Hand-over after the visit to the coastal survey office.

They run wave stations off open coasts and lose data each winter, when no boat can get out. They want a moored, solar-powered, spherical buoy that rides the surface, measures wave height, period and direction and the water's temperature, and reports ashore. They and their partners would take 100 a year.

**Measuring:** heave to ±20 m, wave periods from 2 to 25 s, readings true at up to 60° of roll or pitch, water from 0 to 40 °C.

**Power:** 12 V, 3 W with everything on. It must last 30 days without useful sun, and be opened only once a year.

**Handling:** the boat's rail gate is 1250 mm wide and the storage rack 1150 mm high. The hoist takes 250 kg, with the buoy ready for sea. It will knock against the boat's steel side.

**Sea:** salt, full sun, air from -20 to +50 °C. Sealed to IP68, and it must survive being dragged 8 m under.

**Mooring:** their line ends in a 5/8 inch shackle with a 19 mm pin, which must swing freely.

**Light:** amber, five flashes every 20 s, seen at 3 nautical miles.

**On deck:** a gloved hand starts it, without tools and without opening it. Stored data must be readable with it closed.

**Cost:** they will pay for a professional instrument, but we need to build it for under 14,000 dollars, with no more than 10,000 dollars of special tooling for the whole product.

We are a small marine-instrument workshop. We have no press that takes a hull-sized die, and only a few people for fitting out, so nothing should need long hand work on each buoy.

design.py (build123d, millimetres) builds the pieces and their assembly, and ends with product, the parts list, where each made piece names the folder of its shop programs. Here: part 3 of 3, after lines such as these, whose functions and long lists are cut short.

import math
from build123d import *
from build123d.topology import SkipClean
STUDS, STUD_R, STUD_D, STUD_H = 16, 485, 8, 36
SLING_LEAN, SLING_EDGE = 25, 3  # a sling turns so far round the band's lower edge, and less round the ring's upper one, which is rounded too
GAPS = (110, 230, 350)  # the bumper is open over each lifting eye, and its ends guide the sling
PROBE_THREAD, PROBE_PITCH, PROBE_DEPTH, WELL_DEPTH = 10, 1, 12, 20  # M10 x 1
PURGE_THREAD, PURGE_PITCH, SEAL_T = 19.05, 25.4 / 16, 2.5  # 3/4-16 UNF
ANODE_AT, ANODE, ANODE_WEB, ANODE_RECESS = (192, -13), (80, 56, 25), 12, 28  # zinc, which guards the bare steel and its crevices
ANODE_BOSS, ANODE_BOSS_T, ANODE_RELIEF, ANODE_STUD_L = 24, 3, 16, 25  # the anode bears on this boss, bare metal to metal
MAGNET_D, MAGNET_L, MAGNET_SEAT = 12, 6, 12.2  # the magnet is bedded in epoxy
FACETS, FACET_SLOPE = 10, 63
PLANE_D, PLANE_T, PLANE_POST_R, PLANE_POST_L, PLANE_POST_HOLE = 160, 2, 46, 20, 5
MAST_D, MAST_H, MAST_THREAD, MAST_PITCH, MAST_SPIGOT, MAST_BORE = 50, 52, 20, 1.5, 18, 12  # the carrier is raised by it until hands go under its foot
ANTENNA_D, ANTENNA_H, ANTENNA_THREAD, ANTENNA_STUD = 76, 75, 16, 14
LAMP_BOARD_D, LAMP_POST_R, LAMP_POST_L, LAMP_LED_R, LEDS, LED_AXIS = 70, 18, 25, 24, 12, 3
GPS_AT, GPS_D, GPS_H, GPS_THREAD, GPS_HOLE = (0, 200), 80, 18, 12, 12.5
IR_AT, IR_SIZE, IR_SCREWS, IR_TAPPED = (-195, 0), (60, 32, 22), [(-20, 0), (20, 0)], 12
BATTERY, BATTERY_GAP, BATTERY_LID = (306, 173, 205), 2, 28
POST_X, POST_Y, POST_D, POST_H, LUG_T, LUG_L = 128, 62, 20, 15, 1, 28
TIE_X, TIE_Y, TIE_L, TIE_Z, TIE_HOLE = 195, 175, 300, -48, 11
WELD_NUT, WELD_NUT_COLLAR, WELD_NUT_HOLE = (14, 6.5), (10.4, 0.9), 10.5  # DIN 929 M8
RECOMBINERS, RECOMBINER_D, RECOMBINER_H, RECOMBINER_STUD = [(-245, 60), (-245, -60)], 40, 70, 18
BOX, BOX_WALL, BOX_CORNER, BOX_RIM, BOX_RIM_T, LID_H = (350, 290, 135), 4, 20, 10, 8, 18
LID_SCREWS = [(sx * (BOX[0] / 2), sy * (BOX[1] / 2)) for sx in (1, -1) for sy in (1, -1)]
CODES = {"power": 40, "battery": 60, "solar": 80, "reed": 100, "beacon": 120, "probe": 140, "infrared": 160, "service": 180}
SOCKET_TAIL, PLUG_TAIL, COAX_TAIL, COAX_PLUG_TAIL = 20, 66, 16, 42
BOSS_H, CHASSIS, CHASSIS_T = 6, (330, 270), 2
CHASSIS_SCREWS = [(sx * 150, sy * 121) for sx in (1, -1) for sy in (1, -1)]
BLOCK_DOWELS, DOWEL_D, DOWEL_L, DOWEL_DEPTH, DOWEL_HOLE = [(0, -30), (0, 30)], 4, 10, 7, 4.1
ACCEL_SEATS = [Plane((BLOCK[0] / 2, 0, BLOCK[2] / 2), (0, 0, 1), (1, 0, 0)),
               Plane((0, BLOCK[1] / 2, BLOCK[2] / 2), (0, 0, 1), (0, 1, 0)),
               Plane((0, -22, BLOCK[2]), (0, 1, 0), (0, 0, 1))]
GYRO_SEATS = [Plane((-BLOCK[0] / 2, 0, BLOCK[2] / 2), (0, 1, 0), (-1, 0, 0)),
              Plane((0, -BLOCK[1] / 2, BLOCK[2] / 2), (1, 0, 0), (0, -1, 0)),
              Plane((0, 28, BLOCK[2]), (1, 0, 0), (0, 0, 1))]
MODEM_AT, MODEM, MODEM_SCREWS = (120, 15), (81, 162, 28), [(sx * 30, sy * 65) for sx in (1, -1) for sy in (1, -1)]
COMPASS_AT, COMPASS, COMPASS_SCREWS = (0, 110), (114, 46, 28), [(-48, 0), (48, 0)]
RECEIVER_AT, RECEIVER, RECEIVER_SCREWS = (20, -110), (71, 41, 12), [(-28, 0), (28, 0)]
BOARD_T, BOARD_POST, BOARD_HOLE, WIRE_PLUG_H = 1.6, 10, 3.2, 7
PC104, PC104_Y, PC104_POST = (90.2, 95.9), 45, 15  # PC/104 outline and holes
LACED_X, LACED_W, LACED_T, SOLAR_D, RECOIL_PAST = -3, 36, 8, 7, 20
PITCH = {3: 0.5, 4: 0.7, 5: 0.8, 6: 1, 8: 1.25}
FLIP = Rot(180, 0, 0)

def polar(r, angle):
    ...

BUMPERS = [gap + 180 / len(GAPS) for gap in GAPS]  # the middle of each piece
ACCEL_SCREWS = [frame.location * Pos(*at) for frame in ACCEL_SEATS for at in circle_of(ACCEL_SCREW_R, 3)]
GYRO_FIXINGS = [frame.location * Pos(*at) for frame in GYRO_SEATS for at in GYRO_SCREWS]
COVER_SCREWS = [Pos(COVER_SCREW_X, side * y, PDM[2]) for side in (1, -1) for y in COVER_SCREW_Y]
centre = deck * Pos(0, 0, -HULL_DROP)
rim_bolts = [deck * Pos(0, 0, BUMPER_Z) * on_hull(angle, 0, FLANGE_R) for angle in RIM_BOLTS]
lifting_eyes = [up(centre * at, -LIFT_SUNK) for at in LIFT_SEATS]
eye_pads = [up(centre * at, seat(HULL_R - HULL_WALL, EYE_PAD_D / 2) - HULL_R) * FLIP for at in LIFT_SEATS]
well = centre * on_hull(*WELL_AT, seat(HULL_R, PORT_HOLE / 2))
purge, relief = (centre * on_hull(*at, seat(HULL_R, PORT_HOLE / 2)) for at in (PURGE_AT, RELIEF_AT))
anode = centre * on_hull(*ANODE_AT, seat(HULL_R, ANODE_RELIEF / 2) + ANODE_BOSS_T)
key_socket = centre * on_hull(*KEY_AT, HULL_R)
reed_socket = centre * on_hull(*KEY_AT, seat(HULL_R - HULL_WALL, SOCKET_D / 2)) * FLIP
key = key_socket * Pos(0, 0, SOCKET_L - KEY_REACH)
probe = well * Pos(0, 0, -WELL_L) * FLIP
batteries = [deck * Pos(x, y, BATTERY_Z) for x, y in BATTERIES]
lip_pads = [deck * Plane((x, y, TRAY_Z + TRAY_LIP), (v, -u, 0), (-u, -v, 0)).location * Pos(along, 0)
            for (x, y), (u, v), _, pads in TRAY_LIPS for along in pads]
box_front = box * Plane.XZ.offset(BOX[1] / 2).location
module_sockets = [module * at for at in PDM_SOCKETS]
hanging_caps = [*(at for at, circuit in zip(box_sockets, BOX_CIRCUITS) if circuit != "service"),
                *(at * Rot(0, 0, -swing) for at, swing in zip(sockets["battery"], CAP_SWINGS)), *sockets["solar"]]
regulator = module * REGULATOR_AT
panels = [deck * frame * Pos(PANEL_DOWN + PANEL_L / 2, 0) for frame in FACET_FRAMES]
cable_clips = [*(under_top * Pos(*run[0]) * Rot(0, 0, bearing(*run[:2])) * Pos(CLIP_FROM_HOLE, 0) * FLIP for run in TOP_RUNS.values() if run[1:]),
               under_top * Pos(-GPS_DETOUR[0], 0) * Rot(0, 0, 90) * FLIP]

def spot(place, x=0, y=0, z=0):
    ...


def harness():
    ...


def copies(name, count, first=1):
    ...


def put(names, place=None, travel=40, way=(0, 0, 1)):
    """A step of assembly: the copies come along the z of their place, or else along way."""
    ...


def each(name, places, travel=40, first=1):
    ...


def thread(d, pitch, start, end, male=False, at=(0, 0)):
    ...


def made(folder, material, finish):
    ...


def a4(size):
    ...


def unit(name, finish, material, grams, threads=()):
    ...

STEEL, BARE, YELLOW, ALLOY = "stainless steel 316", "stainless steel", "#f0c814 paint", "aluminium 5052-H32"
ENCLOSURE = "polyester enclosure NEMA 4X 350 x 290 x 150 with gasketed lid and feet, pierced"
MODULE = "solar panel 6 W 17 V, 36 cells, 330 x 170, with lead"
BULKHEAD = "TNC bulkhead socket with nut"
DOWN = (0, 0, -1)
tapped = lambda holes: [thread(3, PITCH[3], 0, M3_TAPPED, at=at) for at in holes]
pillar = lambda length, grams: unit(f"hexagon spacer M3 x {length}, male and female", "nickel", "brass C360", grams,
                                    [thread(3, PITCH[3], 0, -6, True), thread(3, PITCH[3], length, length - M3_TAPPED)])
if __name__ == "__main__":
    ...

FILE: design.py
    receptacle = lambda circuit: unit(f"circular panel socket IP68 12 A, keyed at {CODES[circuit]} deg", "black plastic", "PA6", 22,
                                      [thread(27, 1.5, 0, 1 - SOCKET_TAIL, True), thread(30, 2, 4, 16, True)])
    connector = lambda circuit: unit(f"circular cable plug IP68 12 A with screw ring, keyed at {CODES[circuit]} deg", "black plastic", "PA6", 40,
                                     [thread(30, 2, 5, 17)])
    clip = lambda size, grams: unit(f"adhesive stand-off cable clip {size}", "white plastic", "PA6", grams)
    on_box = ["Panel socket-1", "Beacon socket-1", *copies("Service socket", 2), "Probe socket-1", "Infrared socket-1"]
    on_module = [*copies("Battery socket", 2), "Panel socket-2", "Reed socket-1", "Solar socket-1"]
    module_plugs = [*copies("Battery plug", 2), "Cable plug-2", "Reed plug-1", "Solar plug-1"]
    top_clips = [*copies("Lead clip", FACETS), *copies("Cable clip", len(cable_clips)), "Band clamp-1"]

    product = {
        "name": "Directional wave buoy",
        "yearly": 100,
        # Screws that have no lock nut or spring washer are set with thread locker, save those in or near plastics.
        "pieces": {
            "Hull bowl": {**made("hull_bowl", STEEL, YELLOW), "inside": BARE},
            "Keel plug": made("keel_plug", STEEL, BARE),
            "Hull flange": made("hull_flange", STEEL, BARE),
            "Rim band": made("rim_band", STEEL, YELLOW),
            "Ledge": made("ledge", STEEL, YELLOW),
            "Stud": made("stud", STEEL, BARE),
            "Doubler": made("doubler", STEEL, YELLOW),
            "Mooring eye": made("mooring_eye", STEEL, BARE),
            "Lifting eye": made("lifting_eye", STEEL, YELLOW),
            "Eye pad": made("eye_pad", STEEL, BARE),
            "Thermistor well": made("thermistor_well", STEEL, BARE),
            "Thermistor": unit("linearised thermistor probe -5 to 50 C, M10 x 1", BARE, STEEL, 25, [thread(PROBE_THREAD, PROBE_PITCH, 0, 2 - PROBE_DEPTH, True)]),
            "Purge boss": made("purge_boss", STEEL, BARE),
            "Purge seal": unit("bonded seal 3/4 inch, 316 and EPDM", BARE, STEEL, 3),
            "Purge plug": unit("hexagon plug 3/4-16 UNF", BARE, STEEL, 65, [thread(PURGE_THREAD, PURGE_PITCH, 0, -14, True)]),
            "Relief valve": unit("subsea relief valve 3/4-16 UNF, 316 and EPDM, opens outward at 0.2 bar", BARE, STEEL, 85,
                                 [thread(PURGE_THREAD, PURGE_PITCH, 0, -14, True)]),
            "Anode stud": unit(f"flanged weld stud M8 x {ANODE_STUD_L} A4", BARE, STEEL, 20,
                               [thread(8, PITCH[8], ANODE_BOSS_T + ANODE_STUD_L, ANODE_WEB, True)]),
            "Anode": unit("bolt-on zinc hull anode 80 x 56 with cast-in strap", "zinc", "zinc", 620),
            "Anode washer": a4("ISO7089 M8"), "Anode nut": a4("ISO7040 M8"),
            "Hull socket": made("hull_socket", STEEL, YELLOW),
            "Reed switch": unit("potted reed switch, normally open, 0.5 A", "black plastic", "ABS", 10),
            "Key": made("key", "PVC", "black plastic"),
            "Key magnet": {"bought": f"MAGNET {MAGNET_D}x{MAGNET_L}"},
            "Key O-ring": {"bought": "ORING 16x2", "material": "rubber EPDM"},
            "Bumper": unit("hollow D fender profile 50 x 50, cut to length and drilled", "black rubber", "rubber EPDM", 1510),
            "Bumper washer": a4("ISO7089 M8"), "Bumper bolt": a4("ISO4762 M8x25"), "Bumper nut": a4("ISO7040 M8"),

            "Bearer": made("bearer", STEEL, BARE),
            "Keel bearer": made("keel_bearer", STEEL, BARE),

            "Weld nut": unit("weld nut DIN 929 M8 A4", BARE, STEEL, 5, [thread(8, PITCH[8], -WELD_NUT_COLLAR[1], WELD_NUT[1])]),
            "Battery tray": made("battery_tray", ALLOY, "aluminium"),
            "Tray mat": made("tray_mat", "rubber EPDM", "#8c2a1e rubber"),
            "Lip pad": unit("self-adhesive EPDM sponge wedge strip 30 x 15, cut to length", "black rubber", "foam", 3),
            "Tie rod": a4(f"ROD M8x{TIE_L}"), "Tray washer": a4("ISO7089 M8"), "Tray nut": a4("ISO4032 M8"),
            "Tie post": made("tie_post", "aluminium 6061-T6", "aluminium"),
            "Battery": unit("sealed lead-acid battery 12 V 100 Ah, 306 x 173 x 220 +-2, M6 posts", "#1c2a30 plastic", "PP", 26800,
                            [thread(6, PITCH[6], BATTERY[2] + POST_H, BATTERY[2] + 1, at=(x, POST_Y)) for x in (POST_X, -POST_X)]),
            "Ring lug": unit("crimp ring lug M6, 4 mm2", "tin", "copper", 3),
            "Fused lug": unit("ring lug M6 on a sealed in-line holder with 15 A fuse", "#b02018 plastic", "PA6", 14),
            "Post washer": a4("DIN137 M6"), "Post bolt": a4("ISO4017 M6x12"),
            "Post boot": unit("push-on insulating boot for a battery post", "#b02018 rubber", "rubber EPDM", 5),
            "Equipment plate": made("equipment_plate", ALLOY, "aluminium"),
            "Presser": made("presser", "aluminium 6061-T6", "aluminium"),
            "Cross presser": made("cross_presser", "aluminium 6061-T6", "aluminium"),
            "Presser pad": made("presser_pad", "rubber EPDM", "#8c2a1e rubber"),
            "Plate nut": a4("CLINCH M5"), "Tie washer": unit("thick washer DIN 7349 M8 A4", BARE, STEEL, 9), "Tie nut": a4("ISO7040 M8"),
            # they turn the batteries' hydrogen and oxygen back to water: each alone takes twice the 1 L/h that 24 cells give off on float at worst
            "Recombiner": unit("palladium hydrogen recombiner cartridge 2 L/h with flame trap, M8 stud", BARE, STEEL, 180,
                               [thread(8, PITCH[8], 0, -RECOMBINER_STUD, True)]),
            "Recombiner nut": a4("ISO7040 M8"),
            "Pair clip": clip("8 mm", 1),

            "Sensor box": unit(ENCLOSURE, "#c4c0c6 plastic", "PBT-GF30", 1900,
                               [*(thread(5, PITCH[5], BOX[2], BOX[2] - 14, at=at) for at in LID_SCREWS),
                                *(thread(5, PITCH[5], BOX_WALL + BOSS_H, BOX_WALL + BOSS_H - 8, at=at) for at in CHASSIS_SCREWS)]),
            "Box foot": unit(ENCLOSURE, BARE, STEEL, 33),
            "Box lid": unit("gasketed polyester lid 370 x 310", "#d0ccd2 plastic", "PBT-GF30", 1100),
            "Box screw": a4("ISO4762 M5x10"), "Lid screw": a4("ISO4762 M5x20"),
            "Desiccant": unit("leak-proof desiccant cartridge, 2 kg of gelling calcium chloride behind a breathing membrane, "
                              "takes 3 kg of water at 60% RH, self-adhesive", "white plastic", "ABS", 2300),
            "Chassis": made("chassis", ALLOY, "aluminium"),
            "Chassis screw": a4("ISO4762 M5x8"), "Chassis standoff": a4(f"STANDOFF M3x{BOARD_POST}"),
            "Sensor block": made("sensor_block", "aluminium 6061-T6", "aluminium"),
            "Dowel": a4(f"ISO2338 {DOWEL_D}x{DOWEL_L}"), "Block screw": a4("ISO7380 M4x10"),
            "Accelerometer": unit("flexure servo accelerometer +-2 g, single supply 12 V 0.1 W, output 2.5 V + 1 V/g", BARE, "stainless steel 304", 60),
            "Rate gyro": unit("vibrating piezoelectric rate gyro +-300 deg/s, 5 V 0.07 W", "tin", "brass C260", 25),
            "Sensor screw": a4("ISO4762 M3x8"),
            "Modem": unit("satellite data modem 12 V 0.3 W idle", "dark grey paint", "aluminium 6061-T6", 420, tapped(MODEM_SCREWS)),
            "Compass": unit("fluxgate compass +-0.5 deg, 12 V 0.4 W", "black paint", "aluminium 6061-T6", 110, tapped(COMPASS_SCREWS)),
            "GPS receiver": unit("12-channel GPS receiver 5 V 0.2 W", "tin", "brass C260", 35, tapped(RECEIVER_SCREWS)),
            "Unit screw": a4("ISO4762 M3x8"),
            "Interface board": made("interface_board", "FR4", "green"),
            "Interface screw": a4("ISO7380 M3x6"), "Stack spacer": pillar(PC104_POST, 3),
            "Computer": unit("PC/104 computer with flash logger, 5 V 1 W", "#14532d plastic", "FR4", 100),
            "Computer screw": a4("ISO7380 M3x6"),

            "Module case": made("module_case", ALLOY, "#d8d8d4 paint"),
            "Module screw": a4("ISO4762 M5x10"),
            "Module cover": made("module_cover", ALLOY, "#d8d8d4 paint"),
            "Cover nut": a4("CLINCH M3"), "Cover screw": a4("ISO4762 M3x8"),
            "Regulator": unit("temperature-compensated solar charge regulator 12 V 6 A, with load output that cuts off at 11 V", "black paint", "aluminium 6061-T6", 230),
            "Regulator nut": a4("CLINCH M4"), "Regulator screw": a4("ISO4762 M4x8"),
            "Module standoff": a4(f"STANDOFF M3x{BOARD_POST}"),
            "Power board": made("power_board", "FR4", "green"),
            "Power board screw": a4("ISO7380 M3x6"),
            "Panel socket": receptacle("power"), "Cable plug": connector("power"),
            "Battery socket": receptacle("battery"), "Battery plug": connector("battery"),
            "Solar socket": receptacle("solar"), "Solar plug": connector("solar"),
            "Reed socket": receptacle("reed"), "Reed plug": connector("reed"),
            "Beacon socket": receptacle("beacon"), "Beacon plug": connector("beacon"),
            "Probe socket": receptacle("probe"), "Probe plug": connector("probe"),
            "Infrared socket": receptacle("infrared"), "Infrared plug": connector("infrared"),
            "Service socket": receptacle("service"),
            "Socket nut": unit("nut M27 x 1.5 for circular panel socket", "black plastic", "PA6", 2, [thread(27, 1.5, 0, 5)]),
            "Socket cap": unit("tethered sealing cap for circular socket", "black plastic", "PA6", 9, [thread(30, 2, 5, 17)]),
            "Hanging cap": unit("sealing cap for circular socket, on a tether with an eye", "black plastic", "PA6", 9),
            "Coax socket": unit(BULKHEAD, "nickel", "brass C360", 20, [thread(12.7, 0.9, 0, -COAX_TAIL, True), thread(11.1, 0.9, 3, 15, True)]),
            "Coax nut": unit(BULKHEAD, "nickel", "brass C360", 2, [thread(12.7, 0.9, 0, 3)]),
            "Coax plug": unit("TNC cable plug", "nickel", "brass C360", 15, [thread(11.1, 0.9, 7, 15)]),

            "Panel carrier": made("panel_carrier", "ASA", "#f0cc10 plastic"),
            # the foot's screws have a locking patch of nylon and are tightened to 0.5 N m only, so that the foot can slide as it grows
            "Foot washer": unit("thick washer DIN 7349 M4 A4", BARE, STEEL, 1.2), "Foot screw": a4("ISO7045 M4x12"),
            # one laminate as sold: its silicon cells and their ribbons lie under a clear sheet, and are drawn on top
            "Solar panel": unit(MODULE, "#d4d6dc plastic", "PET", 300),
            "Panel cells": unit(MODULE, "#1b2140 plastic", "glass", 35),
            "Panel ribbons": unit(MODULE, "tin", "copper", 3),
            "Ground plane": made("ground_plane", ALLOY, "white paint"),
            "Plane standoff": a4(f"STANDOFF M3x{PLANE_POST_L}"),
            "Antenna mast": made("antenna_mast", "acetal (POM)", "white plastic"),
            "Mast nut": a4(f"ISO4035 M{MAST_THREAD}x{MAST_PITCH}"),
            "Satellite antenna": unit("satellite antenna in radome, M16 stud", "white plastic", "ASA", 150, [thread(ANTENNA_THREAD, MAST_PITCH, 0, -ANTENNA_STUD, True)]),
            "Diode board": made("diode_board", "FR4", "green"),
            "Diode board screw": a4("ISO7380 M3x6"),
            "GPS antenna": unit("GPS antenna puck, M12 stud", "white plastic", "ASA", 90, [thread(GPS_THREAD, 1, 0, -14, True)]),
            "GPS nut": a4(f"ISO4035 M{GPS_THREAD}x1"),
            "Infrared port": unit("infrared serial transceiver head 5 V", "#2a2024 plastic", "ABS", 35, [thread(4, PITCH[4], 0, IR_TAPPED, at=at) for at in IR_SCREWS]),
            "Beacon base": made("beacon_base", "acetal (POM)", "#2c2c2c plastic"),
            "Top washer": a4("ISO7089 M4"), "Top screw": a4("ISO7380 M4x16"), "Lamp spacer": pillar(LAMP_POST_L, 5),
            "Lamp board": made("lamp_board", "FR4", "white"),
            "Lamp board screw": a4("ISO7380 M3x6"),
            "Beacon lens": made("beacon_lens", "acrylic", "clear"),
            "Lens screw": a4("ISO4762 M3x10"),
            "Lead clip": clip("3.5 mm", 2), "Cable clip": clip("5 mm", 1.5), "Band clamp": clip(f"for a flat bundle {LACED_W} x {LACED_T}", 7),

            "Gasket": made("gasket", "silicone", "black rubber"),
            "Dome": made("dome", "PC", "clear"),
            "Clamping ring": made("clamping_ring", STEEL, YELLOW),
            "Ring washer": a4("ISO7089 M8"), "Ring nut": a4("ISO7040 M8"),
        },
        "bodies": {"buoy": ["Hull bowl-1"], "key": ["Key-1", "Key magnet-1", "Key O-ring-1"]},
        "joins": [
            # TIG welds: watertight all round at the keel plug, flange, doubler, eyes, bosses and sockets, stitched at ledge and frame;
            # the mooring eye is welded on both faces of its doubler, and the studs under the flange once that is faced
            *([copy, "Hull bowl-1", "weld"] for copy in (
                "Keel plug-1", "Hull flange-1", "Ledge-1", "Doubler-1", "Thermistor well-1", "Anode stud-1", "Keel bearer-1",
                *(copy for name in ("Purge boss", "Hull socket", "Bearer") for copy in copies(name, 2)),
                *(copy for name in ("Lifting eye", "Eye pad") for copy in copies(name, len(GAPS))))),
            *([f"Lifting eye-{k}", f"Eye pad-{k}", "weld"] for k in range(1, len(GAPS) + 1)),
            ["Rim band-1", "Hull flange-1", "weld"], ["Mooring eye-1", "Doubler-1", "weld"],
            *([copy, f"Bearer-{1 + k % 2}", "weld"] for k, copy in enumerate(copies("Weld nut", 4))),
            *([copy, "Equipment plate-1", "weld"] for copy in copies("Presser", 2) + copies("Cross presser", 2)),
            *([cross, copy, "weld"] for cross in copies("Cross presser", 2) for copy in copies("Presser", 2)),
            *([copy, "Hull flange-1", "weld"] for copy in copies("Stud", STUDS)),
            # epoxy, contact cement and elastic bonding tape
            ["Key magnet-1", "Key-1", "glue"], ["Reed switch-1", "Hull socket-2", "glue"],
            ["Tray mat-1", "Battery tray-1", "glue"], ["Desiccant-1", "Box lid-1", "glue"],
            *([copy, "Battery tray-1", "glue"] for copy in copies("Lip pad", len(lip_pads))),
            *([pad, tube, "glue"] for pad, tube in zip(copies("Presser pad", 4), copies("Presser", 2) + copies("Cross presser", 2))),
            *([copy, "Panel carrier-1", "glue"] for copy in copies("Solar panel", FACETS) + top_clips),
            *([copy, under, "glue"] for copy, under in zip(
                [*copies("Pair clip", 5), "Band clamp-2"], 2 * ["Presser-1"] + 2 * ["Cross presser-1"] + 2 * ["Box lid-1"])),
            *([f"Panel {layer}-{k}", f"{under}-{k}", "glue"] for k in range(1, FACETS + 1)
              for layer, under in (("cells", "Solar panel"), ("ribbons", "Panel cells"))),  # laminated by the panel's maker
            *([f"Post boot-{k}", f"Battery-{k}", "press"] for k in range(1, 5)),
            *([copy, sheet, "press"] for name, count, sheet in (
                ("Plate nut", 8, "Equipment plate-1"), ("Chassis standoff", 6, "Chassis-1"), ("Dowel", 2, "Sensor block-1"),
                ("Cover nut", 4, "Module case-1"), ("Regulator nut", 4, "Module case-1"), ("Module standoff", 4, "Module case-1"),
                ("Plane standoff", 4, "Ground plane-1")) for copy in copies(name, count)),
        ],
        # Nothing is driven: the sea moves the whole buoy. A hand pulls the key that keeps it switched off, and takes it away;
        "joints": [{"name": "key", "type": "slide", "on": "buoy", "moves": "key", "at": list(key.position),
                    "axis": list(spot(key, z=1) - key.position), "range": [0, 60], "comes_out": True,
                    "holds_by": ["Key O-ring-1", "Hull socket-1"]}],
        "drives": [],
        "stands": False,  # it floats upright on its mooring, and needs a cradle on deck
        # Afloat it heaves by 20 m, drifts round its mooring, yaws without end, and rolls and pitches freely, measuring true to 60 degrees;
        "rocks": {"axis": [0.4, 0.9, 0.2], "centre": list(centre.position), "range": [-60, 60]},
        # Solar rail, 17 V 3.5 A at most: ten panels, each by its lead to a diode on the diode board, then to the module's top socket
        #   and the 6 A regulator, which lowers its charging voltage as the hull warms.
        # Battery rail, 11 to 14.1 V: four batteries in parallel, each by a 15 A fuse at its post, a pair of 4 mm2 wires, a 12 A plug and
        #   a 5 A fuse on the power board; the regulator charges it through a 7.5 A fuse.
        # Load rail, 12 V 3 A fused: from the regulator's load output, which cuts off at 11 V, through the power board's MOSFET, held off while the
        #   key's magnet closes the reed switch; by the power cable to the interface board, and through the flasher's MOSFET to the beacon (0.12 A).
        # Logic rail, 5 V 1 A: the interface board's converter, for its own chips and the infrared port.
        # Four rails that the controller switches: accelerometers and compass (12 V); gyros, GPS receiver and thermistor (5 V); computer (5 V);
        #   modem (12 V). They are on for 20 minutes an hour, less as the batteries sink, and stay off under 11.8 V, so that the beacon goes on.
        #   Each ramps up at 2 V a millisecond at most, so that its capacitors don't pull the logic rail down.
        # Accelerometers, gyros and thermistor go to a 16-bit converter with its own reference, which is read at 256 Hz and filtered down to 4 Hz;
        #   the two antennas by 3 m of low-loss coaxial cable each (1.5 dB) to modem and receiver.
        # A cable of several cores is drawn as one; the round plugs are wired on once the leads are through the carrier
        "cables": harness(),
        "order": [
            put("Hull bowl-1"), put("Keel plug-1"), put("Keel bearer-1", travel=400),
            {"group": "bearer 1", "steps": [put("Bearer-1"), put(["Weld nut-1", "Weld nut-3"], way=DOWN, travel=50)]},
            {"group": "bearer 2", "steps": [put("Bearer-2"), put(["Weld nut-2", "Weld nut-4"], way=DOWN, travel=50)]},
            put("@bearer 1", travel=400), put("@bearer 2", travel=400), put("Ledge-1"),
            put("Hull flange-1"), put("Rim band-1", way=DOWN, travel=500), put(copies("Stud", STUDS)),
            {"group": "mooring", "steps": [put("Doubler-1"), put("Mooring eye-1", way=DOWN)]}, put("@mooring", way=DOWN),
            *each("Lifting eye", lifting_eyes), *each("Eye pad", eye_pads), put("Thermistor well-1", well), *each("Purge boss", [purge, relief]),
            *each("Hull socket", [key_socket, reed_socket]), put("Anode stud-1", anode),
            put("Anode-1", anode), put("Anode washer-1", anode), put("Anode nut-1", anode),
            put("Reed switch-1", reed_socket), put("Thermistor-1", probe),
            {"group": "key", "steps": [put("Key-1"), put("Key magnet-1", key * FLIP), put("Key O-ring-1", key * FLIP)]}, put("@key", key),
            *(put(f"Bumper-{k}", way=(*polar(1, middle), 0), travel=600) for k, middle in enumerate(BUMPERS, 1)),
            *each("Bumper washer", rim_bolts, 60),
            *({"put": [copy], "path": [[0, 0, -40]]} for copy in copies("Bumper nut", len(rim_bolts))),
            *each("Bumper bolt", rim_bolts, 70),

            {"group": "tray", "steps": [put("Battery tray-1"), put("Tray mat-1", travel=50), *each("Lip pad", lip_pads, 20)]}, put("@tray", travel=400),
            put(copies("Tie rod", 4), travel=400), put(copies("Tray washer", 4), travel=400), put(copies("Tray nut", 4), travel=400),
            *each("Battery", batteries, 400), put(copies("Ring lug", 4) + copies("Fused lug", 4), travel=160),
            put(copies("Post washer", 8), travel=160), put(copies("Post bolt", 8), travel=160), put(copies("Post boot", 4), travel=160),
            put(copies("Tie post", 4), travel=400),
            {"group": "hold-down", "steps": [put("Equipment plate-1"), put(copies("Presser", 2), way=DOWN), put(copies("Cross presser", 2), way=DOWN),
                                             put(copies("Plate nut", 8), way=DOWN), put(copies("Presser pad", 4) + copies("Pair clip", 4), way=DOWN),
                                             put(copies("Recombiner", 2)), put(copies("Recombiner nut", 2), way=DOWN)]},
            put("@hold-down", travel=170), put(copies("Tie washer", 4), travel=130), put(copies("Tie nut", 4), travel=130),

            {"group": "sensors", "steps": [
                put("Sensor block-1"), put(copies("Dowel", 2), way=DOWN),
                *each("Accelerometer", [frame.location for frame in ACCEL_SEATS]), *each("Rate gyro", [frame.location for frame in GYRO_SEATS]),
                *each("Sensor screw", ACCEL_SCREWS + GYRO_FIXINGS)]},
            {"group": "chassis", "steps": [
                put("Chassis-1"), put(copies("Chassis standoff", 6), way=DOWN), put("@sensors"), put(copies("Block screw", 4), way=DOWN),
                put(["Modem-1", "Compass-1", "GPS receiver-1"]), put(copies("Unit screw", 8), way=DOWN),
                put("Interface board-1"), put(copies("Interface screw", 2) + copies("Stack spacer", 4)),
                put("Computer-1"), put(copies("Computer screw", 4))]},
            {"group": "sensor box", "steps": [
                put(["Sensor box-1", *copies("Box foot", 4)]), put("@chassis", travel=160), put(copies("Chassis screw", 4), travel=160),
                put(on_box + copies("Coax socket", 2), box_front),
                put(copies("Socket nut", 6) + copies("Coax nut", 2), box_front * FLIP, 20),
                put(copies("Socket cap", 2), box_front), put("Box lid-1"), put(copies("Lid screw", 4)), put(["Desiccant-1", "Band clamp-2", "Pair clip-5"])]},
            put("@sensor box", travel=130), put(copies("Box screw", 4), travel=200),
            {"group": "power module", "steps": [
                put("Module case-1"), *each("Cover nut", [at * FLIP for at in COVER_SCREWS], 10),
                put(copies("Regulator nut", 4) + copies("Module standoff", 4), way=(-1, 0, 0)),
                put(["Regulator-1", "Power board-1"], regulator, 80), put(copies("Regulator screw", 4) + copies("Power board screw", 4), regulator, 80),
                *map(put, on_module, module_sockets), *each("Socket nut", [at * FLIP for at in module_sockets], 20, 7),
                put("Module cover-1", regulator), *each("Cover screw", COVER_SCREWS)]},
            put("@power module", travel=130), put(copies("Module screw", 4), travel=200),

            {"group": "beacon", "steps": [put("Beacon base-1"), put(copies("Lamp spacer", 3)), put("Lamp board-1"), put(copies("Lamp board screw", 3)),
                                          put("Beacon lens-1", travel=80), put(copies("Lens screw", 3), travel=90)]},
            {"group": "ground plane", "steps": [put("Ground plane-1"), put(copies("Plane standoff", 4))]},
            {"group": "carrier", "steps": [
                put("Panel carrier-1"),
                *(put([f"Solar panel-{k}", f"Panel cells-{k}", f"Panel ribbons-{k}"], at) for k, at in enumerate(panels, 1)),
                put("@ground plane"), put("Antenna mast-1"), put("Satellite antenna-1"), put(["GPS antenna-1", "Infrared port-1"]), put("@beacon"),
                put(["Mast nut-1", "GPS nut-1", *copies("Top washer", 5)], way=DOWN, travel=340), put(copies("Top screw", 5), way=DOWN, travel=340),
                put("Diode board-1", way=DOWN, travel=340), put(copies("Diode board screw", 4), way=DOWN, travel=340),
                put(top_clips, way=DOWN, travel=340)]},
            *each("Hanging cap", hanging_caps),
            # the carrier stands beside the hull while its leads are plugged, and is then lifted on
            put(["Cable plug-1", "Beacon plug-1", "Probe plug-1", "Infrared plug-1", *copies("Coax plug", 2)], box_front, 80),
            *(put(copy, at, 80) for copy, at in zip(module_plugs, module_sockets)),
            put("@carrier", travel=160), put(copies("Foot washer", FACETS), travel=60), put(copies("Foot screw", FACETS), travel=60),
            put("Gasket-1", travel=450), put("Dome-1", travel=450), put("Clamping ring-1", travel=460),
            put(copies("Ring washer", STUDS)), put(copies("Ring nut", STUDS)),
            *each("Purge seal", [purge, relief]), put("Relief valve-1", relief), put("Purge plug-1", purge),
        ],
        "show": [{"move": {"key": 60}, "seconds": 0.8}, {"light": True, "seconds": 0.4}, {"move": {"rock": 35}, "seconds": 1.1},
                 {"move": {"rock": -35}, "seconds": 1.6}, {"move": {"rock": 20}, "seconds": 1.4}, {"move": {"rock": 0}, "seconds": 0.8}],
        "spec": {"size": [1100, 1100, None], "grams": 220000, "volts": 12, "watts": 3, "ip": 68,
                 # the mooring snatches with twice the reserve of buoyancy; one lifting eye bears the whole weight, by a sling that leans
                 # out to the band's edge; the mast bears twice the carrier's weight
                 "loads": [{"on": "Mooring eye-1", "newtons": 4000, "way": [0, 0, -1]},
                           {"on": "Lifting eye-1", "newtons": 2400, "way": [*polar(math.sin(math.radians(SLING_LEAN)), GAPS[0]), math.cos(math.radians(SLING_LEAN))]},
                           {"on": "Antenna mast-1", "newtons": 220, "way": [0, 0, 1]}]},
    }
